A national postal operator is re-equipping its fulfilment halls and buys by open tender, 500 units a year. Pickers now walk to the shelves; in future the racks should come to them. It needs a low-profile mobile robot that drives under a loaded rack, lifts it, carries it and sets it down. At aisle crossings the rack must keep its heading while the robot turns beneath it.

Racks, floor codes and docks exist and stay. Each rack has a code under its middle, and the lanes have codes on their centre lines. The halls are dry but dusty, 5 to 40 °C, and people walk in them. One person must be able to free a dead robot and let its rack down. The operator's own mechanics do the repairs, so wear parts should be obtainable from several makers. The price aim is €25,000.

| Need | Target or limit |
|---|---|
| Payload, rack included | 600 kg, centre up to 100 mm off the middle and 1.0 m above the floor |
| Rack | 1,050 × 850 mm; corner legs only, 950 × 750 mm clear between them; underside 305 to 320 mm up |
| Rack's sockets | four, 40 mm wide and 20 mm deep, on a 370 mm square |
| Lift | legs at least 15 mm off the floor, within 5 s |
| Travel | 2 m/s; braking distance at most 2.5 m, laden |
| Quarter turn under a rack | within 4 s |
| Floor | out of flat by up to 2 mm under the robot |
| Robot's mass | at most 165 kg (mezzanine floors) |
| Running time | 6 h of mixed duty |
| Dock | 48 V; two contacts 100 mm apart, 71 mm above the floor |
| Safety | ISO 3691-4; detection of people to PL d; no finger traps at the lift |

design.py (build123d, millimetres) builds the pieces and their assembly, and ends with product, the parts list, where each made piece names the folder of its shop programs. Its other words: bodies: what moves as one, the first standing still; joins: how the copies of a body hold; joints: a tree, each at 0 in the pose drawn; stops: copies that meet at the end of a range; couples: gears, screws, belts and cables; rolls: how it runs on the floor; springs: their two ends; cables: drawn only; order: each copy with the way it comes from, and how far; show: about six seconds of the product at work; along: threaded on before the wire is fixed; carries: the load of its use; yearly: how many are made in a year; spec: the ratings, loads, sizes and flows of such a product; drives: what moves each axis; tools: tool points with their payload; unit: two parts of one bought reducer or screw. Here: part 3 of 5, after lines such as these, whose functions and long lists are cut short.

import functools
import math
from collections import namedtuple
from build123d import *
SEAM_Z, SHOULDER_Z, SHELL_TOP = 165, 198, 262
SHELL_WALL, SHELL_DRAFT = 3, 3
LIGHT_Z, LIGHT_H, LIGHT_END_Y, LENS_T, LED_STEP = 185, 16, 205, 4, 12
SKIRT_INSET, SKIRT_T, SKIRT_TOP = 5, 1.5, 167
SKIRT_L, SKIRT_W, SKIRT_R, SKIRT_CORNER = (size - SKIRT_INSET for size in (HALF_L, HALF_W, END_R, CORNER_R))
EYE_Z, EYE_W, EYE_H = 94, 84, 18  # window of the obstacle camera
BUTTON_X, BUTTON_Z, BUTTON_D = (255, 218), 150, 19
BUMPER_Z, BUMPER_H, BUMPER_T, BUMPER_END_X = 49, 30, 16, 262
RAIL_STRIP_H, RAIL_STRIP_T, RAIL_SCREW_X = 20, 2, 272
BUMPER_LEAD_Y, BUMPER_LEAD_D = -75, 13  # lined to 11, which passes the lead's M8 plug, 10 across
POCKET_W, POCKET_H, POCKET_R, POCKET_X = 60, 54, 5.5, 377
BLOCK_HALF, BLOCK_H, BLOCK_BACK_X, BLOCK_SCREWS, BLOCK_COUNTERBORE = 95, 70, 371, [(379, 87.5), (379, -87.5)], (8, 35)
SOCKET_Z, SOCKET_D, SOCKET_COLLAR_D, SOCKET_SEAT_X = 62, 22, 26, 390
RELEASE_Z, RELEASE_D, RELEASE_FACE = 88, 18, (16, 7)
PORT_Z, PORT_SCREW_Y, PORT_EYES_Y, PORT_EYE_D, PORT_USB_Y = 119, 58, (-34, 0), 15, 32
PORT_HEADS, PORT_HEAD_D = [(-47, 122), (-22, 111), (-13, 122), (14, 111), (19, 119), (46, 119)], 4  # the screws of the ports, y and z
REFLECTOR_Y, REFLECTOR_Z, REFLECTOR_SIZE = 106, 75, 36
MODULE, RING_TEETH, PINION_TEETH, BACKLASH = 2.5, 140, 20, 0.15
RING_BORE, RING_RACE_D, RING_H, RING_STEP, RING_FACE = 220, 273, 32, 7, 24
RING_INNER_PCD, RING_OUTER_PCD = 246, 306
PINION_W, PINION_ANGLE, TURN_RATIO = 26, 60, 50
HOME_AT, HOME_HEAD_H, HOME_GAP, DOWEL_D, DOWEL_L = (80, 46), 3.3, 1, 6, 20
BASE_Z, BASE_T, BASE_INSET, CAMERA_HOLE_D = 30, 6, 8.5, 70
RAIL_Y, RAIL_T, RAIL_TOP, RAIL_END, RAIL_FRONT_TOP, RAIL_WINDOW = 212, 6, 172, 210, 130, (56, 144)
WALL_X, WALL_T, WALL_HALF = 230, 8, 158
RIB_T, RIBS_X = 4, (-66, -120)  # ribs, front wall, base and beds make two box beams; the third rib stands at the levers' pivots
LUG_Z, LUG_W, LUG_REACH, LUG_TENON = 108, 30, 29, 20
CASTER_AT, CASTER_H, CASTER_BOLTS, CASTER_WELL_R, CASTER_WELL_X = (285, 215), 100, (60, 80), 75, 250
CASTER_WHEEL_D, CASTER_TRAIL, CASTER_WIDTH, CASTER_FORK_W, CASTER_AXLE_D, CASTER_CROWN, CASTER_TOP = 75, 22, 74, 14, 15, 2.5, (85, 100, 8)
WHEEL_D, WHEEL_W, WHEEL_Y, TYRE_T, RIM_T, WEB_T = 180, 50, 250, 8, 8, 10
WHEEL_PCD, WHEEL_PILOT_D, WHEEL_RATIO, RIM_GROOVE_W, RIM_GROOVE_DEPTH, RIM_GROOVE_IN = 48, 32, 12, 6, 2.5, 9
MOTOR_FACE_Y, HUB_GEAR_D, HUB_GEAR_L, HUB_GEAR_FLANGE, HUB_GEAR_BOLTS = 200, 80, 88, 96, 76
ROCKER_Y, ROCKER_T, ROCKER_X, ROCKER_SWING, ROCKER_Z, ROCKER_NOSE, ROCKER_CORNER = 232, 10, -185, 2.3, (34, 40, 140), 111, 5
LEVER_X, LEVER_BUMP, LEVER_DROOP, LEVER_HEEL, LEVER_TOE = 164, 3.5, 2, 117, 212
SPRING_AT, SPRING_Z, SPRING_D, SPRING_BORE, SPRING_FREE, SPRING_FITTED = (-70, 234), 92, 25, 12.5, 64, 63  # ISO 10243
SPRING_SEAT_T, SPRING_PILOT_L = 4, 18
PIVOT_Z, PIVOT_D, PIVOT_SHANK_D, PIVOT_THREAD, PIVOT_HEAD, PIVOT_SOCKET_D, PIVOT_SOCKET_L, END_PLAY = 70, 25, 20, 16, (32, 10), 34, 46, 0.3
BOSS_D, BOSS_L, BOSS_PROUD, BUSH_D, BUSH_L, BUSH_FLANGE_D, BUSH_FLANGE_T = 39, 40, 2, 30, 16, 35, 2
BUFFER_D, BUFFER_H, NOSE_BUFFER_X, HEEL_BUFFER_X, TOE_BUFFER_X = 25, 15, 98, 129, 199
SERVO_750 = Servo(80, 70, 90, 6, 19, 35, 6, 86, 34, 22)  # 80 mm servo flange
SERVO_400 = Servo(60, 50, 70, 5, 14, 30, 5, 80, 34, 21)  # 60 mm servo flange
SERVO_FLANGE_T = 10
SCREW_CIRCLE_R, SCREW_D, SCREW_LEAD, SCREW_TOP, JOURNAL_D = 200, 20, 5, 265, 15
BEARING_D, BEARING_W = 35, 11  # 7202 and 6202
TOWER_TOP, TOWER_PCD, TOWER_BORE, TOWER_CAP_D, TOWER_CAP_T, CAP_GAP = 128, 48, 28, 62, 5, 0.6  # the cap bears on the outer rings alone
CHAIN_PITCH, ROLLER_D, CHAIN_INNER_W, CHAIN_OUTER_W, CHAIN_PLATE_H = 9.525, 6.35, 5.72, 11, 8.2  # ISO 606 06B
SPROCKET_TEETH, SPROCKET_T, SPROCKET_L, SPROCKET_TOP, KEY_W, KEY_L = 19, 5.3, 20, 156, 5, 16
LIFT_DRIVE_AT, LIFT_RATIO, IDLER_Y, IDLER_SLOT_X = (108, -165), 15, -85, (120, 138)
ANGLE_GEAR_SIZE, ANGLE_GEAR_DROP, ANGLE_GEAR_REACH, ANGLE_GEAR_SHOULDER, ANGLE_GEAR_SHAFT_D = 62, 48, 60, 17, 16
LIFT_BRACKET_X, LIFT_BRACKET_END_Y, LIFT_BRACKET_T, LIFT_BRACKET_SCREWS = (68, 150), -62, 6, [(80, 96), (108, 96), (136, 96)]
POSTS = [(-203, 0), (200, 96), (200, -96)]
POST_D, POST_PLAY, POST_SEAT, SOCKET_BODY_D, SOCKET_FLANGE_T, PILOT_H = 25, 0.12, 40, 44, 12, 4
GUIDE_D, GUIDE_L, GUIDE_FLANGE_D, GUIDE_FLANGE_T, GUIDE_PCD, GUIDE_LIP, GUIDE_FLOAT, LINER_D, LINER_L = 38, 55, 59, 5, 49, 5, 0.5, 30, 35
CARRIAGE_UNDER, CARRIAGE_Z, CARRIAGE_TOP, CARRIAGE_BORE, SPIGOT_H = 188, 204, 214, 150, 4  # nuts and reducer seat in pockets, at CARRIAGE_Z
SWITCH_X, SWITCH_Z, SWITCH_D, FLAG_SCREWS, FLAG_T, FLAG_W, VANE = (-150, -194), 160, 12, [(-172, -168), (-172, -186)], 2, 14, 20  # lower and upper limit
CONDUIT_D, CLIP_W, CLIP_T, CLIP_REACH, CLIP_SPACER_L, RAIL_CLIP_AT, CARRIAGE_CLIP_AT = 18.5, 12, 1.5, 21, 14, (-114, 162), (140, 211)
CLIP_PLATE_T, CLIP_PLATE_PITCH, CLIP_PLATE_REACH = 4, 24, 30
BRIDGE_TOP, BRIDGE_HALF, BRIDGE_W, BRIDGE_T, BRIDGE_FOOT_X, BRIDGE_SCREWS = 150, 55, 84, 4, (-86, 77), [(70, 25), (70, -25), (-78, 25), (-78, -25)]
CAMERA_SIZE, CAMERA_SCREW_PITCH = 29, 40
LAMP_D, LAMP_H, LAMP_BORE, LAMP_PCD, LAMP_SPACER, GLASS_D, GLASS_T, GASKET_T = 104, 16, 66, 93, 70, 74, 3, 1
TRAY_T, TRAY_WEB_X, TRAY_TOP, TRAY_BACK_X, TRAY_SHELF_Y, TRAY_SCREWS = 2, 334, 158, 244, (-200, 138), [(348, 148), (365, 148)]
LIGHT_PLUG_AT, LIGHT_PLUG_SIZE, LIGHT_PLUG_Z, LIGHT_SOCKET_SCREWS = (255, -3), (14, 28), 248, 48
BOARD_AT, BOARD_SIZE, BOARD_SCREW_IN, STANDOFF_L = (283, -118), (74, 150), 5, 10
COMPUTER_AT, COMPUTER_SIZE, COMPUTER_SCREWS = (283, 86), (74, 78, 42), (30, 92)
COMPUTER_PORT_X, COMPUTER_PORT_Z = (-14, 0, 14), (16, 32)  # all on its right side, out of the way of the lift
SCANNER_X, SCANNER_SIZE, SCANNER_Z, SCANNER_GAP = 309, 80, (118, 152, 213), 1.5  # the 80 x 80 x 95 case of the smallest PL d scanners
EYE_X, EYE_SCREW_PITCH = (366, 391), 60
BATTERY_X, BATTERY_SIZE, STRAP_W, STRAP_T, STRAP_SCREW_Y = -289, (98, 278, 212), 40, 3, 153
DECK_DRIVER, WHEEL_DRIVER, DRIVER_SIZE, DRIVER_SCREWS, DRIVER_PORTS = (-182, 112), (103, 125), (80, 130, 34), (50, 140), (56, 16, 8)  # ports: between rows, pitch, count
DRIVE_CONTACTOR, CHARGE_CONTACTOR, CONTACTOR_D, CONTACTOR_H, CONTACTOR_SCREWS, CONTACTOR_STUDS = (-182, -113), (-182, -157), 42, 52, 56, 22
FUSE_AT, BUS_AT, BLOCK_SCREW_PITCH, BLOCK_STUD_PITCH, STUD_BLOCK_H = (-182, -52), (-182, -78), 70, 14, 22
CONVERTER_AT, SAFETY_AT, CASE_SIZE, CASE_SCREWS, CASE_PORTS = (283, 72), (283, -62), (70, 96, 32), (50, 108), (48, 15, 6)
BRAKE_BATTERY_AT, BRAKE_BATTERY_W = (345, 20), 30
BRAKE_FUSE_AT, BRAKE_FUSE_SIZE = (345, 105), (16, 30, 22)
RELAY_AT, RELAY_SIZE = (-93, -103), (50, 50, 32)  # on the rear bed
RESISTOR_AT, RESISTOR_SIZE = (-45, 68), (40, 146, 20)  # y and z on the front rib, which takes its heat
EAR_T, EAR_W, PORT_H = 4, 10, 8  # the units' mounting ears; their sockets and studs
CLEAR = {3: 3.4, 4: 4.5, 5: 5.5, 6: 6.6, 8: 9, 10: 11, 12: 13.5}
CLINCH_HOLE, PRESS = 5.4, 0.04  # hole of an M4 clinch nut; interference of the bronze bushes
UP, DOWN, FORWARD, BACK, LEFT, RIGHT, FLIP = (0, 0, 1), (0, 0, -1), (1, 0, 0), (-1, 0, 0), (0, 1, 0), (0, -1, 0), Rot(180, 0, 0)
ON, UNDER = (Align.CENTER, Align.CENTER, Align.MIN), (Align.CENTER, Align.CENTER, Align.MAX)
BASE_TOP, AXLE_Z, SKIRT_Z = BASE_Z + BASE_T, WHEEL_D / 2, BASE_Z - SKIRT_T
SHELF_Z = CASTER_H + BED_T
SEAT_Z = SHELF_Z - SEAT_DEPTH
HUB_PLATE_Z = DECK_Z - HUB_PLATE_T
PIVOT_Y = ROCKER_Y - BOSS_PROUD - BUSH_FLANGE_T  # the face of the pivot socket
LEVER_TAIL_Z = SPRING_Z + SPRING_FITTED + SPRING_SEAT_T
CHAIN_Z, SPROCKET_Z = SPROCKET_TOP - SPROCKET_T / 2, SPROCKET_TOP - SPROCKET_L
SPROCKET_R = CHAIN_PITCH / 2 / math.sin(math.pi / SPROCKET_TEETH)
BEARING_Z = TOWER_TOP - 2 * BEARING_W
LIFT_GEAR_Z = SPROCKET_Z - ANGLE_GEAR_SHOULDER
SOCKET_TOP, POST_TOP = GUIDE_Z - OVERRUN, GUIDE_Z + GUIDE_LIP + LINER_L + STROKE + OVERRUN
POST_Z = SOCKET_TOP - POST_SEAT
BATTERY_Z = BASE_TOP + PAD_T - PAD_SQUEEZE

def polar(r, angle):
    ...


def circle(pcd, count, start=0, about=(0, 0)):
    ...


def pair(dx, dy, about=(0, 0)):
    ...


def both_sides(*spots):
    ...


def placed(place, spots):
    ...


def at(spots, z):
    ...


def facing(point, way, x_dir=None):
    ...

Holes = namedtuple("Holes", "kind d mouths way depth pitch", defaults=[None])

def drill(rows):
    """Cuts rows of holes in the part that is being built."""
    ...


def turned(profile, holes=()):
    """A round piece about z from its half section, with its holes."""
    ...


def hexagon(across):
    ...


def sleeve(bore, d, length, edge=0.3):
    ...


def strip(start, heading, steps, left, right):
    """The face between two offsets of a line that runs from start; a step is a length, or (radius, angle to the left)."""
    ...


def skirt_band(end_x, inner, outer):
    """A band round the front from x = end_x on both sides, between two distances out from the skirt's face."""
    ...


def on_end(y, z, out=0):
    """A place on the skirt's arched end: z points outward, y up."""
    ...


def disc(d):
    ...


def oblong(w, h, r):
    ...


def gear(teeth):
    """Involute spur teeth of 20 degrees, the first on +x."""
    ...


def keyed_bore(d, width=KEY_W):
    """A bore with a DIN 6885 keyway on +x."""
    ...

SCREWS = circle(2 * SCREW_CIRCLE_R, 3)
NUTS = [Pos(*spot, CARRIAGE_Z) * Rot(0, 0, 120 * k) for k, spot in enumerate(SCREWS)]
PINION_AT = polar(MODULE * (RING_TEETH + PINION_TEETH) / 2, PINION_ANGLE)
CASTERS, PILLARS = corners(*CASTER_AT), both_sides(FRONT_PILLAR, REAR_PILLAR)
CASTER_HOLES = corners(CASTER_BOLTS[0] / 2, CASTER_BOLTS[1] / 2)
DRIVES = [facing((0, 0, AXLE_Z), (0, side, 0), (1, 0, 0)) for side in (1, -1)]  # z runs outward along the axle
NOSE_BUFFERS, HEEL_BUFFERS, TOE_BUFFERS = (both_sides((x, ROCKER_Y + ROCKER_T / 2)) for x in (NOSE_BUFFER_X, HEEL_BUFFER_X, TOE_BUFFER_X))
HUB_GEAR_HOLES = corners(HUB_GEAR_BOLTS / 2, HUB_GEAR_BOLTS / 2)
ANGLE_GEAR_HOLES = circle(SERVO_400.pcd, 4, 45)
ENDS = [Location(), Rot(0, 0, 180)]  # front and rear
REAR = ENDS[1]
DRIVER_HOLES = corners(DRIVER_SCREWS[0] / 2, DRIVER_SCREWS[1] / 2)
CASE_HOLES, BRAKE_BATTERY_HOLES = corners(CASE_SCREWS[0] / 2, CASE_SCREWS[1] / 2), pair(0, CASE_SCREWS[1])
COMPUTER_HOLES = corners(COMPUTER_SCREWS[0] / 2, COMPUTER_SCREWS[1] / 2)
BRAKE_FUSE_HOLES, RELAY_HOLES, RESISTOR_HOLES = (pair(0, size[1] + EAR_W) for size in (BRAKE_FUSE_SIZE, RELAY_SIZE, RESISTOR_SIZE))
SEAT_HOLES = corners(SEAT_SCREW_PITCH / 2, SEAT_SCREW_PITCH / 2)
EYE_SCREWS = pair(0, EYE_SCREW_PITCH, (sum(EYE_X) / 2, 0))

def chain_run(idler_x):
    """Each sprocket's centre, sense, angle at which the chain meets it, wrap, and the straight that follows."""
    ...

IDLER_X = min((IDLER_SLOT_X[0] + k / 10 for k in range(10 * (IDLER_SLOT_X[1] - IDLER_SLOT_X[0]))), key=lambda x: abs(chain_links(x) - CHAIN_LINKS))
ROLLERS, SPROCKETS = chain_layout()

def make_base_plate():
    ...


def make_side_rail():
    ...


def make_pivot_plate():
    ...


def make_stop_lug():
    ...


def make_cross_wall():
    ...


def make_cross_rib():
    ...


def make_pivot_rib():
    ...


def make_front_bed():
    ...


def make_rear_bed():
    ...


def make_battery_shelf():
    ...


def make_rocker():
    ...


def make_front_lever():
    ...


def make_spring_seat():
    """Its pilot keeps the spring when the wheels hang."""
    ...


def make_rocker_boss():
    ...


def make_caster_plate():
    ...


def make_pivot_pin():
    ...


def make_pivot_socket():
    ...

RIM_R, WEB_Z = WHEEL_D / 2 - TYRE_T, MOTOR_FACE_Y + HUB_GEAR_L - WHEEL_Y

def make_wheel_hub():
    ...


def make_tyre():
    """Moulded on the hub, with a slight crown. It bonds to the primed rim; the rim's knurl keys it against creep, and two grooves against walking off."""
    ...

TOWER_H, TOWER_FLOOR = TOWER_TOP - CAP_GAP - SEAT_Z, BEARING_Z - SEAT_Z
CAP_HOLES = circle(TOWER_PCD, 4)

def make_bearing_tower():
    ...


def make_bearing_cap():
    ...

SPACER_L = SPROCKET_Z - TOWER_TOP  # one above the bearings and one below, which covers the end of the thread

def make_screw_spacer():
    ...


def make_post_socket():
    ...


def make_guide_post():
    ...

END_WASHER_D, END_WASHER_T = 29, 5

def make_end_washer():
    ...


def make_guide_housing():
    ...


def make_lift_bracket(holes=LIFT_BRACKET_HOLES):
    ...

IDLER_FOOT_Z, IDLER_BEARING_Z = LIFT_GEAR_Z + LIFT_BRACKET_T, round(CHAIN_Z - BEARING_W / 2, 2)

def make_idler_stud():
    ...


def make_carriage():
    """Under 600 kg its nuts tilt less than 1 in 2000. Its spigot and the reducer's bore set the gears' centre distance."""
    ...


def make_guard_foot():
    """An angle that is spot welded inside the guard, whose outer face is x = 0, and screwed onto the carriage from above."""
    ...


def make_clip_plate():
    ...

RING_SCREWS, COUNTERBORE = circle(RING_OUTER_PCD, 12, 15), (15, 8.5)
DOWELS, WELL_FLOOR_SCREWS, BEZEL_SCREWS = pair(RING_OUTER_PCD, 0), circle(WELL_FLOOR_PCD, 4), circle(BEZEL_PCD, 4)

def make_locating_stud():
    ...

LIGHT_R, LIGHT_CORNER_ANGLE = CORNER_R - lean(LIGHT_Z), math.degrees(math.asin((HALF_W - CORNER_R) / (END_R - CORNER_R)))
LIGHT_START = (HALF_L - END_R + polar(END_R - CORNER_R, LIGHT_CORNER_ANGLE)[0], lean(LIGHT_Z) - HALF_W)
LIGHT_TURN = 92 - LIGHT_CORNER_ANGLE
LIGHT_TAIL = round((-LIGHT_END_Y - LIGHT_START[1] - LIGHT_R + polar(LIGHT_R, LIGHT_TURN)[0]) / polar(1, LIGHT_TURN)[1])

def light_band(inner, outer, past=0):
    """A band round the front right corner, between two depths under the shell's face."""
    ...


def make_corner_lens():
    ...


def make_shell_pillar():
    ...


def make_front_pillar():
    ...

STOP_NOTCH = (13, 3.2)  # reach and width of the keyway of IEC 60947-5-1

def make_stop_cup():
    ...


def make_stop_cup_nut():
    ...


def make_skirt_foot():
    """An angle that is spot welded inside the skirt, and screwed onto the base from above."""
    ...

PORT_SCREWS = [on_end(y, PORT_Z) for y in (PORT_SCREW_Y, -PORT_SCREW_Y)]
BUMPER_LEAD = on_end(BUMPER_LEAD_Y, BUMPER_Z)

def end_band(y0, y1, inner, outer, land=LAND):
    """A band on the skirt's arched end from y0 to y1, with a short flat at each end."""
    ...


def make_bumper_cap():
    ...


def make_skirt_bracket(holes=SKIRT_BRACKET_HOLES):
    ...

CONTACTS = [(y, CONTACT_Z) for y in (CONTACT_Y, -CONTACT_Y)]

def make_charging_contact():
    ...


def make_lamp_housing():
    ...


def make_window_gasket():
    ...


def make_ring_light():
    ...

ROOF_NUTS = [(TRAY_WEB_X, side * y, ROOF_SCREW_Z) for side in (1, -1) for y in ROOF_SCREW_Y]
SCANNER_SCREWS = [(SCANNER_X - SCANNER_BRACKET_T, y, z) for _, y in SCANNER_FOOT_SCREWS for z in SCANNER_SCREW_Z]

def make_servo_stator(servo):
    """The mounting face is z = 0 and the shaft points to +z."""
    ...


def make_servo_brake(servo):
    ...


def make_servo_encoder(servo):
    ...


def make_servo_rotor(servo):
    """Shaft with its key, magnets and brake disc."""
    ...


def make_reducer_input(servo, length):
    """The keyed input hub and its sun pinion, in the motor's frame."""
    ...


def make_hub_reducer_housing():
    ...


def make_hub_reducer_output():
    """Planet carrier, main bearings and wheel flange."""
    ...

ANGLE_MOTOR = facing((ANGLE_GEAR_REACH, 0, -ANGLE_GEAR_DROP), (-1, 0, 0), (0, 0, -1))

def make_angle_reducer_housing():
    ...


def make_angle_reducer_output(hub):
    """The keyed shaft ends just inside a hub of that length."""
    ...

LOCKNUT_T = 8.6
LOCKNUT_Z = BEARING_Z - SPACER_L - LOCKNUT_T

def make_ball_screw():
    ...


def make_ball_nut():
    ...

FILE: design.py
def make_key():
    with BuildPart() as key:
        Box(KEY_W, KEY_W, KEY_L, align=(Align.MIN, Align.CENTER, Align.MIN))
    return key.part


def make_locknut():
    with BuildPart() as nut:
        add(turned([(JOURNAL_D / 2, 0), (10, 0, 1), (10, 3), (12, 3), (12, LOCKNUT_T - 1.5), (10.5, LOCKNUT_T), (JOURNAL_D / 2, LOCKNUT_T)]))
        with PolarLocations(12.3, 4):
            Box(4, 4, LOCKNUT_T, align=ON, mode=Mode.SUBTRACT)
    return nut.part


def make_bearing_inner():
    return turned(sleeve(JOURNAL_D, 21.4, BEARING_W, 0.5)[:1] + [(10.7, 0), (10.7, BEARING_W), (JOURNAL_D / 2, BEARING_W, 0.5)])


def make_bearing_outer():
    """Outer ring, with the balls and seals as a band inside it."""
    r, w = BEARING_D / 2, BEARING_W
    return turned([(10.75, 0.3), (14.3, 0.3), (14.3, 0), (r, 0, 0.5), (r, w, 0.5), (14.3, w), (14.3, w - 0.3), (10.75, w - 0.3)])


def sprocket_teeth():
    """A roller seat lies on +x."""
    with BuildSketch() as teeth:
        Circle(SPROCKET_R + 2.4)
        with PolarLocations(SPROCKET_R, SPROCKET_TEETH):
            Circle(ROLLER_D / 2 + 0.1, mode=Mode.SUBTRACT)
            Polygon((-1.5, -2.9), (4, -5.8), (4, 5.8), (-1.5, 2.9), align=None, mode=Mode.SUBTRACT)
    return teeth.face()


def make_sprocket(bore):
    with BuildPart() as sprocket:
        extrude(Pos(0, 0, SPROCKET_L) * sprocket_teeth(), -SPROCKET_T)
        Cylinder(20, SPROCKET_L, align=ON)
        extrude(keyed_bore(bore), SPROCKET_L, mode=Mode.SUBTRACT)
    return sprocket.part


def make_idler_sprocket():
    """Its bearing has an N7 seat and a shoulder above it."""
    with BuildPart() as idler:
        extrude(Pos(0, 0, BEARING_W / 2) * sprocket_teeth(), SPROCKET_T / 2, both=True)
        Cylinder(21, BEARING_W + 1.5, align=ON)
        Hole(BEARING_D / 2 - 2)
        Cylinder(BEARING_D / 2 - 0.008, BEARING_W, align=ON, mode=Mode.SUBTRACT)
    return idler.part


def make_chain():
    """Rollers between two bands of link plates."""
    run = chain_run(IDLER_X)
    with BuildSketch() as band:
        for centre, sense, meets, wrap, straight in run:
            start = Vector(*centre) + Vector(*polar(SPROCKET_R, meets))
            add(strip((start.X, start.Y), meets + 90 * sense, [(SPROCKET_R, sense * wrap), straight], CHAIN_PLATE_H / 2, -CHAIN_PLATE_H / 2))
    with BuildPart() as chain:
        for side in (1, -1):
            extrude(Pos(0, 0, side * CHAIN_INNER_W / 2) * band.sketch, (CHAIN_OUTER_W - CHAIN_INNER_W) / 2, dir=(0, 0, side))
        with Locations(ROLLERS):
            Cylinder(ROLLER_D / 2, CHAIN_OUTER_W + 1)
    return chain.part


RING_TAPS = [Holes("tap", 8, at(RING_SCREWS, RING_H), DOWN, 22)]


def make_slewing_inner():
    race = RING_RACE_D / 2
    with BuildPart() as ring:
        add(turned([(RING_BORE / 2, 0, 1), (race, 0, 1), (race, 14), (race + 5, 19), (race, 24), (race, RING_H), (RING_BORE / 2, RING_H, 1)]))
        with Locations(at(circle(RING_INNER_PCD, 12, 15), RING_H)):
            CounterBoreHole(CLEAR[8] / 2, 7, 11)
    return ring.part


def make_slewing_outer():
    race, ball = RING_RACE_D / 2 + 0.1, 19 - RING_STEP
    with BuildPart() as ring:
        extrude(gear(RING_TEETH), RING_FACE)
        Cylinder(RING_OUTER_PCD / 2 + 13, RING_H, align=ON)
        add(turned([(0, 0), (race, 0), (race, ball - 5), (race + 5, ball), (race, ball + 5), (race, RING_H), (0, RING_H)]), mode=Mode.SUBTRACT)
        drill([*RING_TAPS, Holes("plain", DOWEL_D - 0.02, at(placed(Rot(0, 0, -PINION_ANGLE), DOWELS), RING_H), DOWN, DOWEL_L / 2)])
    return ring.part


def make_caster_top():
    with BuildPart() as top:
        extrude(Pos(0, 0, CASTER_H) * oblong(*CASTER_TOP[:2], 10), -CASTER_TOP[2])
        add(turned([(0, 80), (28, 80), (28, 86), (24, 86), (24, 93), (0, 93)]))
        drill([Holes("plain", CLEAR[8], at(CASTER_HOLES, CASTER_H), DOWN, CASTER_TOP[2])])
    return top.part


def make_caster_fork():
    r, axle, end = CASTER_WHEEL_D / 2, CASTER_AXLE_D / 2 - 0.03, CASTER_WIDTH / 2
    with BuildPart() as fork:
        with BuildSketch(Plane.XZ):
            Polygon((-CASTER_TRAIL - 16, r), (-CASTER_TRAIL + 14, r - 8), (28, 78), (-32, 78), align=None)
            with Locations((-CASTER_TRAIL, r)):
                Circle(16)
        extrude(amount=CASTER_FORK_W / 2 - 0.1, both=True)
        with Locations(facing((-CASTER_TRAIL, 0, r), (0, 1, 0))):
            add(turned([(0, -end), (11, -end), (11, 2.9 - end), (axle, 2.9 - end), (axle, end - 2.9), (11, end - 2.9), (11, end), (0, end)]))
        add(turned([(0, 77), (35, 77, 1), (35, 90, 1), (24.05, 90), (24.05, 86.05), (28.05, 86.05), (28.05, 79.95), (0, 79.95)]))
    return fork.part


def make_caster_wheels():
    """One of a caster's twin wheels. Each turns by itself and is crowned, so the caster swivels by rolling, with little scrub."""
    r, w, bore = CASTER_WHEEL_D / 2, (CASTER_WIDTH - CASTER_FORK_W) / 2, CASTER_AXLE_D / 2
    with BuildPart() as wheel:
        with BuildSketch(Plane.XZ):
            with BuildLine():
                tread = ThreePointArc((r - CASTER_CROWN, 0), (r, w / 2), (r - CASTER_CROWN, w))
                Polyline(tread @ 1, (r - 9, w), (r - 11, w - 3), (bore, w - 3), (bore, 0), tread @ 0)
            make_face()
        revolve(axis=Axis.Z)
    return wheel.part


def make_pivot_bush():
    r, flange = (BUSH_D + PRESS) / 2, BUSH_FLANGE_D / 2
    return turned([(PIVOT_D / 2, -BUSH_FLANGE_T, 0.5), (flange, -BUSH_FLANGE_T), (flange, 0), (r, 0), (r, BUSH_L, 0.5), (PIVOT_D / 2, BUSH_L, 0.5)])


def make_buffer():
    """Rubber on a steel foot with an M6 stud."""
    return turned([(0, -BASE_T), (3, -BASE_T, 0.5), (3, 0), (BUFFER_D / 2, 0), (BUFFER_D / 2, BUFFER_H, 0.3), (0, BUFFER_H)])


def make_die_spring():
    return turned(sleeve(SPRING_BORE, SPRING_D, SPRING_FITTED))


CLIP_CENTRE = (CLIP_REACH, CONDUIT_D / 2 + CLIP_T - 0.2)


def make_conduit_clip():
    """The screw stands on z, and the conduit runs along x."""
    r = CONDUIT_D / 2
    with BuildPart() as clip:
        with BuildSketch(Plane.YZ):
            with Locations((CLIP_REACH, 0)):
                Rectangle(CLIP_REACH + CLIP_W / 2, CLIP_T, align=(Align.MAX, Align.MIN))
            with Locations(CLIP_CENTRE):
                Circle(r + CLIP_T - 0.4)
                Circle(r, mode=Mode.SUBTRACT)
        extrude(amount=CLIP_W / 2, both=True)
        Hole(CLEAR[5] / 2)
    return clip.part


def make_ring(bore, d, length, edge=0.3):
    """Bushes, spacers and plain washers."""
    return turned(sleeve(bore, d, length, edge))


def make_grommet(d, t, lining, lip):
    """For a hole d in a wall t."""
    r, bore, rim = d / 2, d / 2 - lining, d / 2 + lip
    return turned([(bore, -2, 0.5), (rim, -2, 0.5), (rim, 0), (r, 0), (r, t), (rim, t), (rim, t + 2, 0.5), (bore, t + 2, 0.5)])


def eared_case(size, holes):
    """A case with a mounting ear at each of its holes."""
    with BuildPart() as case:
        extrude(oblong(*size[:2], 3), size[2])
        for x, y in holes:
            extrude(Pos(x, y / 2) * oblong(EAR_W, abs(y) + EAR_W, 3), EAR_T)
        drill([Holes("plain", CLEAR[4], at(holes, 0), UP, EAR_T)])
    return case.part


def finned_case(size, holes, ports=None):
    """A ribbed case, with two rows of keyed sockets on top."""
    with BuildPart() as case:
        add(eared_case(size, holes))
        with Locations((0, 0, size[2])):
            with GridLocations(0, 8, 1, int(size[1] / 8) - 2):
                Box(max(size[0] - 44, size[0] / 3), 4, 4, align=UNDER, mode=Mode.SUBTRACT)
            if ports:
                with GridLocations(*ports[:2], 2, ports[2]):
                    Box(14, ports[1] - 4, PORT_H, align=ON)
    return case.part


def keyed_socket(*mouths):
    """Adds round sockets, each with its key, to the unit that is being built."""
    with Locations(*mouths):
        Cylinder(4.5, PORT_H, align=UNDER)
        Box(5.5, 2, PORT_H, align=(Align.MIN, Align.CENTER, Align.MAX))


# The mouths of these sockets, each in its unit's frame; z points outward.
MOUTH = Pos(0, 0, PORT_H - 2)
BRAKE_BATTERY_SOCKETS = [Pos(0, y, CASE_SIZE[2]) * MOUTH for y in (30, -30)]
SCANNER_SOCKETS = [Pos(SCANNER_X + 12, y, SCANNER_Z[2]) * MOUTH for y in (18, 0, -18)]  # data; supply and safety outputs; field selection
BRAKE_FUSE_SOCKETS = [Pos(0, y, BRAKE_FUSE_SIZE[2]) * MOUTH for y in (8, -8)]
RELAY_SOCKETS = [facing((RELAY_SIZE[0] / 2, 10, 18), FORWARD) * MOUTH, *(facing((x, RELAY_SIZE[1] / 2, 18), LEFT) * MOUTH for x in (15, -15))]  # motor, driver, coil
RESISTOR_SOCKET = facing((RESISTOR_SIZE[0] / 2, RESISTOR_SIZE[1] / 2 - 10, RESISTOR_SIZE[2] / 2), FORWARD) * MOUTH
BUMPER_SOCKET = facing((CASE_SIZE[0] / 2, 0, 20), FORWARD) * MOUTH  # faces the open front of the bay
COIL_SOCKET, STOP_SOCKET = Pos(0, -14, CONTACTOR_H) * MOUTH, Pos(0, 0, -34) * FLIP * MOUTH
CAMERA_SOCKET, EYE_SOCKET = facing((0, CAMERA_SIZE / 2, 20), (0, 1, 0)) * MOUTH, facing((EYE_X[0], 10, EYE_Z + 2), (-1, 0, 0)) * MOUTH
DOCK_SOCKET = on_end(-PORT_SCREW_Y - 8, PORT_Z, -11) * Rot(0, -90, 0) * MOUTH


def make_servo_driver():
    return finned_case(DRIVER_SIZE, DRIVER_HOLES, DRIVER_PORTS)


def make_converter():
    return finned_case(CASE_SIZE, CASE_HOLES, CASE_PORTS)


def with_sockets(case, *mouths):
    with BuildPart() as unit:
        add(case)
        keyed_socket(*mouths)
    return unit.part


def make_safety_controller():
    return with_sockets(finned_case(CASE_SIZE, CASE_HOLES, CASE_PORTS), BUMPER_SOCKET)


def make_brake_fuse():
    return with_sockets(eared_case(BRAKE_FUSE_SIZE, BRAKE_FUSE_HOLES), *BRAKE_FUSE_SOCKETS)


def make_braking_resistor():
    return with_sockets(finned_case(RESISTOR_SIZE, RESISTOR_HOLES), RESISTOR_SOCKET)


def make_dynamic_brake():
    return with_sockets(finned_case(RELAY_SIZE, RELAY_HOLES), *RELAY_SOCKETS)


def make_brake_battery():
    with BuildPart() as battery:
        extrude(oblong(BRAKE_BATTERY_W, CASE_SCREWS[1] + 10, 3), EAR_T)
        extrude(oblong(BRAKE_BATTERY_W, CASE_SIZE[1], 3), CASE_SIZE[2])
        keyed_socket(*BRAKE_BATTERY_SOCKETS)
        drill([Holes("plain", CLEAR[4], at(BRAKE_BATTERY_HOLES, 0), UP, EAR_T)])
    return battery.part


LIGHT_SOCKET_Z = TRAY_TOP + LAMP_SPACER


def make_light_socket():
    """Its insert floats, and its funnel leads the shell's plug in as the shell is lowered."""
    (width, length), height = LIGHT_PLUG_SIZE, LIGHT_PLUG_Z - 1 - LIGHT_SOCKET_Z
    with BuildPart() as socket:
        extrude(oblong(width + 8, LIGHT_SOCKET_SCREWS + 10, 3), EAR_T)
        extrude(oblong(width + 8, length + 8, 3), height)
        extrude(Pos(0, 0, height) * oblong(width + 0.4, length + 0.4, 2), -PORT_H - 2, mode=Mode.SUBTRACT)
        chamfer(socket.faces().sort_by(Axis.Z)[-1].inner_wires()[0].edges(), 2.5)
        drill([Holes("plain", CLEAR[4], at(pair(0, LIGHT_SOCKET_SCREWS), 0), UP, EAR_T)])
    return socket.part


def make_light_plug():
    width, length = LIGHT_PLUG_SIZE
    with BuildPart() as plug:
        extrude(oblong(width + 8, length + 20, 3), SHELL_TOP - SHELL_WALL - LIGHT_PLUG_Z)
        extrude(oblong(width, length, 2), -PORT_H - 2)
    return plug.part


AERIALS = [(-26, -28), (26, 28)]
COMPUTER_TAPS = [Holes("tap", 6, at(AERIALS, COMPUTER_SIZE[2]), DOWN, 8)]


def make_computer():
    case = finned_case(COMPUTER_SIZE, COMPUTER_HOLES)
    with BuildPart() as computer:
        add(case)
        with Locations([(x, -COMPUTER_SIZE[1] / 2, z) for x in COMPUTER_PORT_X for z in COMPUTER_PORT_Z]):
            Box(11, 6, 10)
        drill(COMPUTER_TAPS)
    return computer.part


def make_aerial():
    return turned([(0, -6), (3, -6, 0.5), (3, 0), (5, 0), (5, 14), (3.5, 48, 1), (0, 48)])


def make_contactor():
    with BuildPart() as contactor:
        extrude(oblong(CONTACTOR_SCREWS + 12, 20, 6), EAR_T)
        Cylinder(CONTACTOR_D / 2, CONTACTOR_H, align=ON)
        with Locations(at(pair(CONTACTOR_STUDS, 0), CONTACTOR_H)):  # studs in insulating boots
            Cylinder(6, PORT_H, align=ON)
        keyed_socket(COIL_SOCKET)
        drill([Holes("plain", CLEAR[4], at(pair(CONTACTOR_SCREWS, 0), 0), UP, EAR_T)])
    return contactor.part


def make_stud_block():
    """Fuse block or return bus: four studs in insulating boots."""
    with BuildPart() as block:
        extrude(oblong(BLOCK_SCREW_PITCH + 10, 24, 4), EAR_T)
        extrude(oblong(BLOCK_SCREW_PITCH - 10, 24, 2), STUD_BLOCK_H)
        with Locations((0, 0, STUD_BLOCK_H)):
            with GridLocations(BLOCK_STUD_PITCH, 0, 4, 1):
                Cylinder(6, PORT_H, align=ON)
        drill([Holes("plain", CLEAR[4], at(pair(BLOCK_SCREW_PITCH, 0), 0), UP, EAR_T)])
    return block.part


BATTERY_PLUGS = [(FUSE_AT[1], 128), (BUS_AT[1], 128), (66, 150)]  # plus, minus and data: y and z


def make_battery():
    length, width, height = BATTERY_SIZE
    with BuildPart() as battery:
        extrude(oblong(length, width, 4), height)
        with Locations((0, 0, height)):  # channel for the strap
            Box(STRAP_W + 1, width, STRAP_T, align=UNDER, mode=Mode.SUBTRACT)
        fillet(battery.edges().filter_by(Axis.X).filter_by_position(Axis.Z, height - STRAP_T - 0.1, height - STRAP_T + 0.1), STRAP_T - 0.1)
        with Locations([(length / 2, y, z - BATTERY_Z) for y, z in BATTERY_PLUGS]):
            Box(16, 22, 18)
    return battery.part


def make_code_camera():
    with BuildPart() as camera:
        extrude(oblong(CAMERA_SCREW_PITCH + 8, CAMERA_SIZE, 3), 3)
        extrude(oblong(CAMERA_SIZE, CAMERA_SIZE, 3), 30)
        add(turned([(0, 30), (9, 30), (9, 36), (11, 36), (11, 50, 0.5), (8.5, 50), (7, 48), (0, 48)]))
        keyed_socket(CAMERA_SOCKET)
        drill([Holes("plain", CLEAR[3], at(pair(CAMERA_SCREW_PITCH, 0), 0), UP, 3)])
    return camera.part


def make_camera_glass(d):
    with BuildPart() as glass:
        Cylinder(d / 2, GLASS_T, align=ON)
    return glass.part


SPACER_TAPS = [Holes("tap", 4, [(0, 0, LAMP_SPACER)], DOWN, 12)]


def make_lamp_spacer():
    with BuildPart() as spacer:
        extrude(hexagon(7), LAMP_SPACER)
        Cylinder(2, 6, align=UNDER)
        drill(SPACER_TAPS)
    return spacer.part


SCANNER_TAPS = [Holes("tap", 4, [(SCANNER_X, y, z) for _, y, z in SCANNER_SCREWS], (1, 0, 0), 9)]


def make_scanner():
    """Hangs head down, so that its beam runs in the slot."""
    head, body, top = SCANNER_Z
    with BuildPart() as scanner:
        extrude(Pos(SCANNER_X + SCANNER_SIZE / 2, 0, head) * oblong(SCANNER_SIZE, SCANNER_SIZE, 8), top - head)
        with Locations((TRAY_WEB_X, 0, head)):
            Box(SCANNER_SIZE, SCANNER_SIZE, body - head, align=(Align.MIN, Align.CENTER, Align.MIN), mode=Mode.SUBTRACT)
        with Locations((SCANNER_X + SCANNER_SIZE / 2, 0, 0)):  # the window
            add(turned([(0, head), (30, head, 2), (36, body), (0, body)]))
        keyed_socket(*SCANNER_SOCKETS)
        drill(SCANNER_TAPS)
    return scanner.part


EYE_TAPS = [Holes("tap", 4, at(EYE_SCREWS, SHELF_Z), DOWN, 8)]


def make_obstacle_camera():
    with BuildPart() as camera:
        with Locations((EYE_X[0], 0, SHELF_Z)):
            Box(EYE_X[1] - EYE_X[0], EYE_W + 6, 27, align=(Align.MIN, Align.CENTER, Align.MAX))
        extrude(on_end(0, EYE_Z, -SKIRT_T) * oblong(EYE_W - 3, EYE_H - 3, 5), -4)
        for y in (-26, 0, 26):
            extrude(on_end(0, EYE_Z, -SKIRT_T) * Pos(y, 0) * disc(9), -1, mode=Mode.SUBTRACT)
        keyed_socket(EYE_SOCKET)
        drill(EYE_TAPS)
    return camera.part


SWITCH_L = 45


def make_proximity_switch():
    """The sensing face is z = 0."""
    return turned([(0, -SWITCH_L - 8), (4, -SWITCH_L - 8), (4, -SWITCH_L), (SWITCH_D / 2, -SWITCH_L), (SWITCH_D / 2, 0, 0.5), (0, 0)])


def make_stop_button():
    """The panel's face is z = 0."""
    with BuildPart() as button:
        with BuildSketch(Plane.XZ) as section:
            Polygon((0, -34), (10, -34), (10, -14), (11, -14), (11, 0), (15, 0), (15, 7), (10, 7), (10, 13), (20, 13), (20, 22), (0, 25), align=None)
            fillet([v for v in section.vertices() if v.X > 19 and v.Y > 21], 4)
        revolve(axis=Axis.Z)
        Box(STOP_NOTCH[0] - 0.2, STOP_NOTCH[1] - 0.2, 2.5, align=(Align.MIN, Align.CENTER, Align.MAX))
        keyed_socket(STOP_SOCKET)
    return button.part


def make_push_button():
    r = BUTTON_D / 2
    return turned([(0, -32), (r - 2, -32), (r - 2, -20), (r, -20), (r, 0), (11, 0), (11, 2, 1), (8, 2), (8, 1.4), (7, 1.4), (7, 2.2), (0, 2.2)])


def make_led_strip():
    """A row of lit cells behind the lens."""
    centre, step = Pos(LIGHT_START[0], LIGHT_START[1] + LIGHT_R), math.degrees(LED_STEP / LIGHT_R)
    gaps = [centre * Rot(0, 0, LIGHT_TURN - k * step) for k in range(int(LIGHT_TURN / step) + 1)]
    gaps += [gaps[0] * Pos(k * LED_STEP, 0) for k in range(1, (LIGHT_TAIL - 6) // LED_STEP + 1)]
    with BuildPart() as leds:
        extrude(light_band(LENS_T + 3, LENS_T, 4), LIGHT_H / 2 - 0.5, both=True)
        with Locations([gap * Pos(0, LENS_T - LIGHT_R) for gap in gaps]):
            Box(2.5, 3, LIGHT_H, mode=Mode.SUBTRACT)
    return leds.part


def make_bumper():
    with BuildPart() as bumper:
        extrude(Pos(0, 0, BUMPER_Z) * skirt_band(BUMPER_END_X, 0, BUMPER_T), BUMPER_H / 2, both=True)
        nose = [edge for edge in bumper.faces().sort_by(Axis.Z)[-1].edges() + bumper.faces().sort_by(Axis.Z)[0].edges()
                if skirt_band(BUMPER_END_X - 1, -1, BUMPER_T - 1).distance_to(Vector(edge.position_at(0.5).X, edge.position_at(0.5).Y)) > 0.5]
        fillet(nose, 12)
        for depth, height in ((RAIL_STRIP_T, RAIL_STRIP_H), (RAIL_STRIP_T + 3, 9)):
            extrude(Pos(0, 0, BUMPER_Z) * skirt_band(BUMPER_END_X - 1, -1, depth), height / 2, both=True, mode=Mode.SUBTRACT)
        extrude(BUMPER_LEAD * disc(BUMPER_LEAD_D + 3), RAIL_STRIP_T + 3, mode=Mode.SUBTRACT)  # where its lead leaves
    return bumper.part


def make_reflector():
    with BuildPart() as foil:
        extrude(end_band(-REFLECTOR_SIZE / 2, REFLECTOR_SIZE / 2, SKIRT_T, SKIRT_T + 0.5), REFLECTOR_SIZE / 2, both=True)
    return foil.part


PORT_TAPS = [Holes("tap", 4, [tuple(place.position)], tuple(-Plane(place).z_dir), 9) for place in PORT_SCREWS]


def make_port_unit():
    """Two infrared eyes for the dock, a service socket and the heads of their screws."""
    with BuildPart() as unit:
        extrude(Pos(0, 0, PORT_Z) * end_band(-PORT_SCREW_Y - 8, PORT_SCREW_Y + 8, -18, 0), 10.5, both=True)
        for y in PORT_EYES_Y:
            add(on_end(y, PORT_Z) * turned([(0, -2), (PORT_EYE_D / 2, -2), (PORT_EYE_D / 2, 2.5, 0.5), (5.5, 2.5), (5.5, -1), (0, -1)]))
        extrude(on_end(PORT_USB_Y, PORT_Z) * oblong(15, 7, 1), 1.5, both=True)
        extrude(on_end(PORT_USB_Y, PORT_Z) * oblong(12.5, 5, 0.5), 8, both=True, mode=Mode.SUBTRACT)
        for spot in PORT_HEADS:
            add(on_end(*spot) * turned([(0, -2), (PORT_HEAD_D / 2, -2), (PORT_HEAD_D / 2, 2.5, 0.6), (0, 2.5)]))
        keyed_socket(DOCK_SOCKET)
        drill(PORT_TAPS)
    return unit.part


def make_charge_socket():
    """The collar's seat is z = 0."""
    r, back = SOCKET_COLLAR_D / 2, BLOCK_BACK_X - SOCKET_SEAT_X
    with BuildPart() as socket:
        add(turned([(0, back - 8), (8, back - 8), (8, back), (SOCKET_D / 2, back, 0.8), (SOCKET_D / 2, 0), (r, 0), (r, 16, 0.5), (r - 3, 16), (r - 3, 4), (0, 4)]))
        with Locations(at(circle(10, 3, 90), 4)):  # plus, minus and pilot, each sunk in an insulating sleeve
            Cylinder(3, 9, align=ON)
            Cylinder(1.5, 9, align=ON, mode=Mode.SUBTRACT)
    return socket.part


RELEASE_L = SKIRT_L - SKIRT_T - 1 - BLOCK_BACK_X


def make_release_switch():
    """The back of its thread is z = 0; its key goes in through the rear panel."""
    with BuildPart() as switch:
        add(turned([(0, -8), (7, -8), (7, 0), (RELEASE_D / 2, 0, 0.6), (RELEASE_D / 2, RELEASE_L), (0, RELEASE_L)]))
        extrude(Pos(0, 0, RELEASE_L) * oblong(*RELEASE_FACE, 2.5), 5)
        extrude(Pos(0, 0, RELEASE_L) * oblong(8, 1.6, 0.5), 5, mode=Mode.SUBTRACT)
    return switch.part


LUG_BARREL = (6.5, 10, 20)  # diameter, and from where to where it reaches


def make_cable_lug():
    """Its barrel points along -y."""
    d, start, end = LUG_BARREL
    with BuildPart() as lug:
        with BuildSketch():
            Circle(6)
            Rectangle(d - 1.5, start + 2, align=(Align.CENTER, Align.MAX))
            Circle(3.2, mode=Mode.SUBTRACT)
        extrude(amount=1)
        with Locations(facing((0, -start, d / 2), RIGHT)):
            Cylinder(d / 2, end - start, align=ON)
    return lug.part


def make_socket_cap():
    """Hangs by its strap from the socket's collar."""
    r, drop = SOCKET_COLLAR_D / 2, 32
    with BuildPart() as cap:
        with BuildSketch():
            Circle(r + 2)
            Rectangle(5, drop, align=(Align.CENTER, Align.MAX))
            Circle(r - 0.4, mode=Mode.SUBTRACT)
        extrude(amount=1.5)
        with Locations((0, -drop)):
            add(turned([(0, 0), (r, 0, 1), (r, 11, 0.5), (r - 3, 11), (r - 3, 2), (0, 2)]))
    return cap.part


# ---- Standard fasteners
HEX_KEY = {"cap": {3: 2.5, 4: 3, 5: 4, 6: 5, 8: 6}, "flat": {3: 2, 4: 2.5, 5: 3, 6: 4, 8: 5}}


def socket_screw(d, length, head, key, depth):
    with BuildPart() as screw:
        add(turned([(0, -length), (d / 2, -length, 0.1 * d), *head]))
        extrude(Pos(0, 0, head[-1][1]) * hexagon(key), -depth, mode=Mode.SUBTRACT)
    return screw.part


def make_cap_screw(d, length):  # ISO 4762
    r = {3: 5.5, 4: 7, 5: 8.5, 6: 10, 8: 13}[d] / 2
    return socket_screw(d, length, [(d / 2, 0), (r, 0), (r, d, 0.1 * d), (0, d)], HEX_KEY["cap"][d], 0.55 * d)


def make_button_screw(d, length):  # ISO 7380
    r, h = {3: 5.7, 4: 7.6, 5: 9.5, 6: 10.5, 8: 14}[d] / 2, 0.55 * d
    return socket_screw(d, length, [(d / 2, 0), (r, 0), (r, 0.15 * h), (0.8 * r, 0.6 * h), (0.42 * r, h), (0, h)], HEX_KEY["flat"][d], 0.33 * d)


def make_sunk_screw(d, length):  # ISO 10642
    return socket_screw(d, length, [(d / 2, -0.62 * d), (1.12 * d, 0), (0, 0)], HEX_KEY["flat"][d], 0.44 * d)


def make_nut(d, across, height, collar=0):
    with BuildPart() as nut:
        extrude(hexagon(across), height)
        if collar:  # nylon insert
            Cylinder(0.47 * across, height + collar, align=ON)
        Hole(d / 2)
    return nut.part


def make_clinch_nut():
    return turned([(2, -0.9), (CLINCH_HOLE / 2, -0.9), (CLINCH_HOLE / 2, 0), (3.95, 0), (3.95, 2), (2, 2)])


def make_standoff():
    return turned([(1.5, 0), (2.1, 0), (2.1, STANDOFF_L), (1.5, STANDOFF_L)])


def make_dowel():  # ISO 2338
    return turned([(0, 0), (DOWEL_D / 2, 0, 0.6), (DOWEL_D / 2, DOWEL_L, 0.6), (0, DOWEL_L)])


def make_clinch_stud():
    return turned([(0, 0), (3, 0), (3, 20, 0.6), (0, 20)])


# ---- Places of the copies
def standing(spots, z, turn=Location()):
    return [Pos(x, y, z) * turn for x, y in spots]


def each(places, *moves):
    return [place * move for place in places for move in moves]


WHEEL_MOTORS = each(DRIVES, Pos(0, 0, MOTOR_FACE_Y) * Rot(0, 0, 180))
WHEELS = each(DRIVES, Pos(0, 0, WHEEL_Y))
PIVOTS = [facing((x, side * PIVOT_Y, PIVOT_Z), (0, side, 0), (1, 0, 0)) for x in (LEVER_X, ROCKER_X) for side in (1, -1)]  # in the order of the casters
SPRINGS = both_sides(SPRING_AT)
TWIN_WHEELS = [facing((-CASTER_TRAIL, side * CASTER_FORK_W / 2, CASTER_WHEEL_D / 2), (0, side, 0)) for side in (1, -1)]
CLIP_MOUNTS = [facing((RAIL_CLIP_AT[0], RAIL_Y + RAIL_T, RAIL_CLIP_AT[1]), LEFT, BACK), facing((*CARRIAGE_CLIP_AT, CARRIAGE_UNDER), DOWN, BACK)]
CLIP_PLATES = [CLIP_MOUNTS[0] * Pos(0, 0, CLIP_SPACER_L), CLIP_MOUNTS[1] * Pos(0, 0, CLIP_SPACER_L + CLIP_PLATE_T) * Rot(0, 180, 0)]
CLIPS = each(CLIP_PLATES, Pos(0, CLIP_PLATE_REACH, CLIP_PLATE_T))
RESISTOR = facing((LEVER_X - RIB_T / 2, *RESISTOR_AT), BACK, UP)

LIFT_GEAR = Pos(*LIFT_DRIVE_AT, LIFT_GEAR_Z) * Rot(0, 0, 90)
TURN_GEAR = Pos(*PINION_AT, CARRIAGE_Z)
ANGLE_MOTORS = [LIFT_GEAR * ANGLE_MOTOR, TURN_GEAR * ANGLE_MOTOR * Rot(0, 0, 90)]  # the turntable motor rises under the shell, so its sockets point left
PINION_SHAFT = TURN_GEAR * Rot(0, 0, PINION_ANGLE + 180 - 180 / PINION_TEETH)
HUB_ENDS = [Pos(*LIFT_DRIVE_AT, SPROCKET_TOP), TURN_GEAR * Pos(0, 0, ANGLE_GEAR_SHOULDER + PINION_W)]
END_WASHERS = standing(POSTS, POST_TOP) + HUB_ENDS
IDLER, IDLER_WASHER_T = Pos(IDLER_X, IDLER_Y), 4
SCREW_BEARINGS = [Pos(x, y, BEARING_Z + k * BEARING_W) for x, y in SCREWS for k in (0, 1)]
LAMPS = [Pos(0, 0, BASE_TOP + LAMP_H) * FLIP, Pos(0, 0, BRIDGE_TOP + LAMP_SPACER)]
CAMERAS = [Pos(0, 0, BRIDGE_TOP - BRIDGE_T) * Rot(0, 0, 90) * FLIP, Pos(0, 0, BRIDGE_TOP)]
SWITCHES = [*(facing((x, 2 - RAIL_Y, SWITCH_Z), (0, 1, 0)) for x in SWITCH_X), Pos(*HOME_AT, HUB_PLATE_Z - HOME_HEAD_H - HOME_GAP)]
SWITCH_NUTS = [*(facing((x, -RAIL_Y - RAIL_T, SWITCH_Z), (0, -1, 0)) for x in SWITCH_X), Pos(*HOME_AT, CARRIAGE_TOP + SPIGOT_H)]
BOARD_Z = TRAY_TOP - TRAY_T + STANDOFF_L
REAR_SOCKET = REAR * facing((SOCKET_SEAT_X, 0, SOCKET_Z), (1, 0, 0), (0, 1, 0))
CONTACT_PLACES = [REAR * facing((POCKET_X, y, z), (1, 0, 0), (0, 1, 0)) for y, z in CONTACTS]
ROOF_PLACES = [facing(spot, (-1, 0, 0)) for spot in ROOF_NUTS]
BEHIND_SKIRT = Pos(0, 0, -SKIRT_T) * FLIP
BEHIND_BLOCK = Pos(0, 0, BLOCK_BACK_X - POCKET_X) * FLIP
CABLE_LUGS = each(CONTACT_PLACES, BEHIND_BLOCK * Pos(0, 0, 4.6))

if __name__ == "__main__":
    side_rail, cross_wall, cross_rib, shelf, pivot_socket = make_side_rail(), make_cross_wall(), make_cross_rib(), make_battery_shelf(), make_pivot_socket()
    caster_top, caster_fork, caster_wheels = make_caster_top(), make_caster_fork(), make_caster_wheels()
    rocker, boss, caster_plate, bush, pin, buffer = make_rocker(), make_rocker_boss(), make_caster_plate(), make_pivot_bush(), make_pivot_pin(), make_buffer()
    lever, spring_seat, spring, pivot_plate, stop_lug = make_front_lever(), make_spring_seat(), make_die_spring(), make_pivot_plate(), make_stop_lug()
    wheel_servo, small_servo = ([make(servo) for make in (make_servo_stator, make_servo_rotor, make_servo_brake, make_servo_encoder)] for servo in (SERVO_750, SERVO_400))
    hub_reducer = [make_hub_reducer_housing(), make_reducer_input(SERVO_750, 50), make_hub_reducer_output()]
    angle_housing, angle_input = make_angle_reducer_housing(), make_reducer_input(SERVO_400, ANGLE_GEAR_REACH - 10.5)
    hub, tyre = make_wheel_hub(), make_tyre()
    tower, tower_cap, spacer, sprocket, key = make_bearing_tower(), make_bearing_cap(), make_screw_spacer(), make_sprocket(JOURNAL_D), make_key()
    inner_ring, outer_ring, locknut, ball_screw, ball_nut = make_bearing_inner(), make_bearing_outer(), make_locknut(), make_ball_screw(), make_ball_nut()
    post_socket, post, guide, liner, end_washer = make_post_socket(), make_guide_post(), make_guide_housing(), make_ring(POST_D, LINER_D + PRESS, LINER_L), make_end_washer()
    lamp, gasket, glass, ring_light, camera, lamp_spacer = make_lamp_housing(), make_window_gasket(), make_camera_glass(GLASS_D), make_ring_light(), make_code_camera(), make_lamp_spacer()
    driver, contactor, switch, standoff, aerial = make_servo_driver(), make_contactor(), make_proximity_switch(), make_standoff(), make_aerial()
    contact, contact_stud, reflector, clinch_nut = make_charging_contact(), make_clinch_stud(), make_reflector(), make_clinch_nut()
    skirt_bracket, bumper_cap, pillar, lens, leds, stud = make_skirt_bracket(), make_bumper_cap(), make_shell_pillar(), make_corner_lens(), make_led_strip(), make_locating_stud()
    stop_cup, cup_nut, stop_button, push_button = make_stop_cup(), make_stop_cup_nut(), make_stop_button(), make_push_button()
    skirt_foot, clip, dowel, stud_block = make_skirt_foot(), make_conduit_clip(), make_dowel(), make_stud_block()
    clip_plate, front_pillar, cable_lug, guard_foot = make_clip_plate(), make_front_pillar(), make_cable_lug(), make_guard_foot()
    cap_screw, button_screw, sunk_screw, nut, ring = (functools.cache(make) for make in (make_cap_screw, make_button_screw, make_sunk_screw, make_nut, make_ring))

    assembly = Compound(children=[
        Pos(0, 0, BASE_Z) * make_base_plate(),  # Base plate-1
        *[Pos(0, y, 0) * Rot(90, 0, 0) * side_rail for y in (RAIL_Y + RAIL_T, -RAIL_Y)],  # Side rail
        *[Plane.YZ.offset(x).location * cross_wall for x in (WALL_X, -WALL_X - WALL_T)],  # Cross wall
        *[Plane.YZ.offset(x - RIB_T / 2).location * cross_rib for x in RIBS_X],  # Cross rib
        Plane.YZ.offset(LEVER_X - RIB_T / 2).location * make_pivot_rib(),  # Pivot rib-1
        *[Pos(0, y, 0) * Rot(90, 0, 0) * pivot_plate for y in (RAIL_Y + 2 * RAIL_T, -RAIL_Y - RAIL_T)],  # Pivot plate
        *[Pos(NOSE_BUFFER_X, side * (RAIL_Y + RAIL_T), LUG_Z) * turn * stop_lug for side, turn in zip((1, -1), ENDS)],  # Stop lug
        *[place * pivot_socket for place in PIVOTS],  # Pivot socket
        Pos(0, 0, CASTER_H) * make_front_bed(),  # Front bed-1
        Pos(0, 0, CASTER_H) * make_rear_bed(),  # Rear bed-1
        *[place * shelf for place in (Pos(0, 0, CASTER_H), Pos(0, 0, SHELF_Z) * FLIP)],  # Battery shelf
        *[place * caster_plate for place in standing(CASTERS, CASTER_H)],  # Caster plate
        *[place * caster_top for place in standing(CASTERS, 0)],  # Caster top
        *[place * caster_fork for place in standing(CASTERS, 0)],  # Caster fork
        *[place * caster_wheels for place in each(standing(CASTERS, 0), *TWIN_WHEELS)],  # Caster wheels
        *[place * button_screw(8, 16) for place in each(standing(CASTERS, CASTER_H - CASTER_TOP[2]), *standing(CASTER_HOLES, 0, FLIP))],  # Caster screw
        *[place * pin for place in PIVOTS],  # Pivot pin
        *[Pos(0, y, 0) * Rot(90, 0, 0) * rocker for y in (ROCKER_Y + ROCKER_T, -ROCKER_Y)],  # Rocker
        *[Pos(0, y, 0) * Rot(90, 0, 0) * lever for y in (ROCKER_Y + ROCKER_T, -ROCKER_Y)],  # Front lever
        *[place * spring_seat for place in standing(SPRINGS, LEVER_TAIL_Z, FLIP) + standing(SPRINGS, SPRING_Z - SPRING_SEAT_T)],  # Spring seat
        *[place * spring for place in standing(SPRINGS, SPRING_Z)],  # Die spring
        *[place * boss for place in each(PIVOTS, Pos(0, 0, BUSH_FLANGE_T))],  # Rocker boss
        *[place * bush for place in each(PIVOTS, Pos(0, 0, BUSH_FLANGE_T), Pos(0, 0, BUSH_FLANGE_T + BOSS_L) * FLIP)],  # Pivot bush
        *[place * buffer for place in standing(TOE_BUFFERS + NOSE_BUFFERS, BASE_TOP)],  # Droop buffer
        *[place * buffer for place in standing(HEEL_BUFFERS, BASE_TOP) + standing(NOSE_BUFFERS, LUG_Z, FLIP)],  # Bump buffer
        *[place * wheel_servo[0] for place in WHEEL_MOTORS],  # Wheel motor stator
        *[place * wheel_servo[1] for place in WHEEL_MOTORS],  # Wheel motor rotor
        *[place * wheel_servo[2] for place in WHEEL_MOTORS],  # Wheel motor brake
        *[place * wheel_servo[3] for place in WHEEL_MOTORS],  # Wheel motor encoder
        *[place * cap_screw(6, 20) for place in each(WHEEL_MOTORS, *standing(circle(SERVO_750.pcd, 4, 45), -SERVO_FLANGE_T, FLIP))],  # Wheel motor screw
        *[place * hub_reducer[0] for place in WHEEL_MOTORS],  # Wheel reducer housing
        *[place * hub_reducer[1] for place in WHEEL_MOTORS],  # Wheel reducer input
        *[place * hub_reducer[2] for place in WHEEL_MOTORS],  # Wheel reducer output
        *[place * cap_screw(8, 20) for place in each(DRIVES, *standing(HUB_GEAR_HOLES, ROCKER_Y + ROCKER_T))],  # Wheel reducer screw
        *[place * hub for place in WHEELS],  # Wheel hub
        *[place * tyre for place in WHEELS],  # Tyre
        *[place * button_screw(8, 20) for place in each(WHEELS, *standing(circle(WHEEL_PCD, 6), WEB_Z + WEB_T))],  # Wheel screw
        *[place * tower for place in standing(SCREWS, SEAT_Z)],  # Bearing tower
        *[place * cap_screw(6, 25) for place in each(standing(SCREWS, SEAT_Z), *standing(SEAT_HOLES, TOWER_H))],  # Tower screw
        *[place * inner_ring for place in SCREW_BEARINGS],  # Screw bearing inner
        *[place * outer_ring for place in SCREW_BEARINGS],  # Screw bearing outer
        *[place * tower_cap for place in standing(SCREWS, TOWER_TOP)],  # Bearing cap
        *[place * sunk_screw(4, 16) for place in each(standing(SCREWS, TOWER_TOP + TOWER_CAP_T), *standing(CAP_HOLES, 0))],  # Bearing cap screw
        *[place * ball_screw for place in SPROCKETS[:3]],  # Ball screw
        *[place * ball_nut for place in NUTS],  # Ball nut
        *[place * key for place in each(SPROCKETS[:3], Pos(JOURNAL_D / 2 - 3, 0, SPROCKET_Z + 2))],  # Sprocket key
        *[place * sprocket for place in each(SPROCKETS[:3], Pos(0, 0, SPROCKET_Z))],  # Screw sprocket
        *[place * spacer for place in standing(SCREWS, TOWER_TOP) + standing(SCREWS, BEARING_Z - SPACER_L)],  # Screw spacer
        *[place * locknut for place in standing(SCREWS, LOCKNUT_Z)],  # Bearing locknut
        *[place * post_socket for place in standing(POSTS, SEAT_Z)],  # Post socket
        *[place * post for place in standing(POSTS, POST_Z)],  # Guide post
        *[place * cap_screw(8, 30) for place in standing(POSTS, SEAT_Z - PILOT_H, FLIP)],  # Post screw
        *[place * cap_screw(6, 20) for place in each(standing(POSTS, SEAT_Z), *standing(SEAT_HOLES, SOCKET_FLANGE_T))],  # Foot screw
        *[place * end_washer for place in END_WASHERS],  # End washer
        *[place * sunk_screw(6, 16) for place in each(END_WASHERS, Pos(0, 0, END_WASHER_T))],  # End screw
        Location() * make_lift_bracket(),  # Lift bracket-1
        *[facing((x, -RAIL_Y - RAIL_T, z), (0, -1, 0)) * button_screw(6, 12) for x, z in LIFT_BRACKET_SCREWS],  # Lift bracket screw
        LIFT_GEAR * angle_housing,  # Lift reducer housing-1
        ANGLE_MOTORS[0] * angle_input,  # Lift reducer input-1
        SPROCKETS[3] * Pos(0, 0, LIFT_GEAR_Z) * make_angle_reducer_output(SPROCKET_L),  # Lift reducer output-1
        *[place * cap_screw(5, 16) for place in each([LIFT_GEAR], *standing(ANGLE_GEAR_HOLES, LIFT_BRACKET_T))],  # Lift reducer screw
        SPROCKETS[3] * Pos(0, 0, SPROCKET_Z) * make_sprocket(ANGLE_GEAR_SHAFT_D),  # Drive sprocket-1
        *[place * small_servo[0] for place in ANGLE_MOTORS],  # Deck motor stator
        *[place * small_servo[1] for place in ANGLE_MOTORS],  # Deck motor rotor
        *[place * small_servo[2] for place in ANGLE_MOTORS],  # Deck motor brake
        *[place * small_servo[3] for place in ANGLE_MOTORS],  # Deck motor encoder
        *[place * cap_screw(5, 20) for place in each(ANGLE_MOTORS, *standing(ANGLE_GEAR_HOLES, -SERVO_FLANGE_T, FLIP))],  # Deck motor screw
        IDLER * Pos(0, 0, IDLER_FOOT_Z) * make_idler_stud(),  # Idler stud-1
        IDLER * Pos(0, 0, IDLER_BEARING_Z) * inner_ring,  # Idler bearing inner-1
        IDLER * Pos(0, 0, IDLER_BEARING_Z) * outer_ring,  # Idler bearing outer-1
        SPROCKETS[4] * Pos(0, 0, IDLER_BEARING_Z) * make_idler_sprocket(),  # Idler sprocket-1
        *[IDLER * Pos(0, 0, z) * ring(8.4, 21, IDLER_WASHER_T, 0.1) for z in (IDLER_BEARING_Z + BEARING_W, LIFT_GEAR_Z - IDLER_WASHER_T)],  # Idler washer
        IDLER * Pos(0, 0, IDLER_BEARING_Z + BEARING_W + IDLER_WASHER_T) * cap_screw(8, 60),  # Idler bolt-1
        IDLER * Pos(0, 0, LIFT_GEAR_Z - IDLER_WASHER_T) * FLIP * nut(8, 13, 6.8, 2.4),  # Idler nut-1
        Pos(0, 0, CHAIN_Z) * make_chain(),  # Chain-1
        Location() * make_carriage(),  # Carriage-1
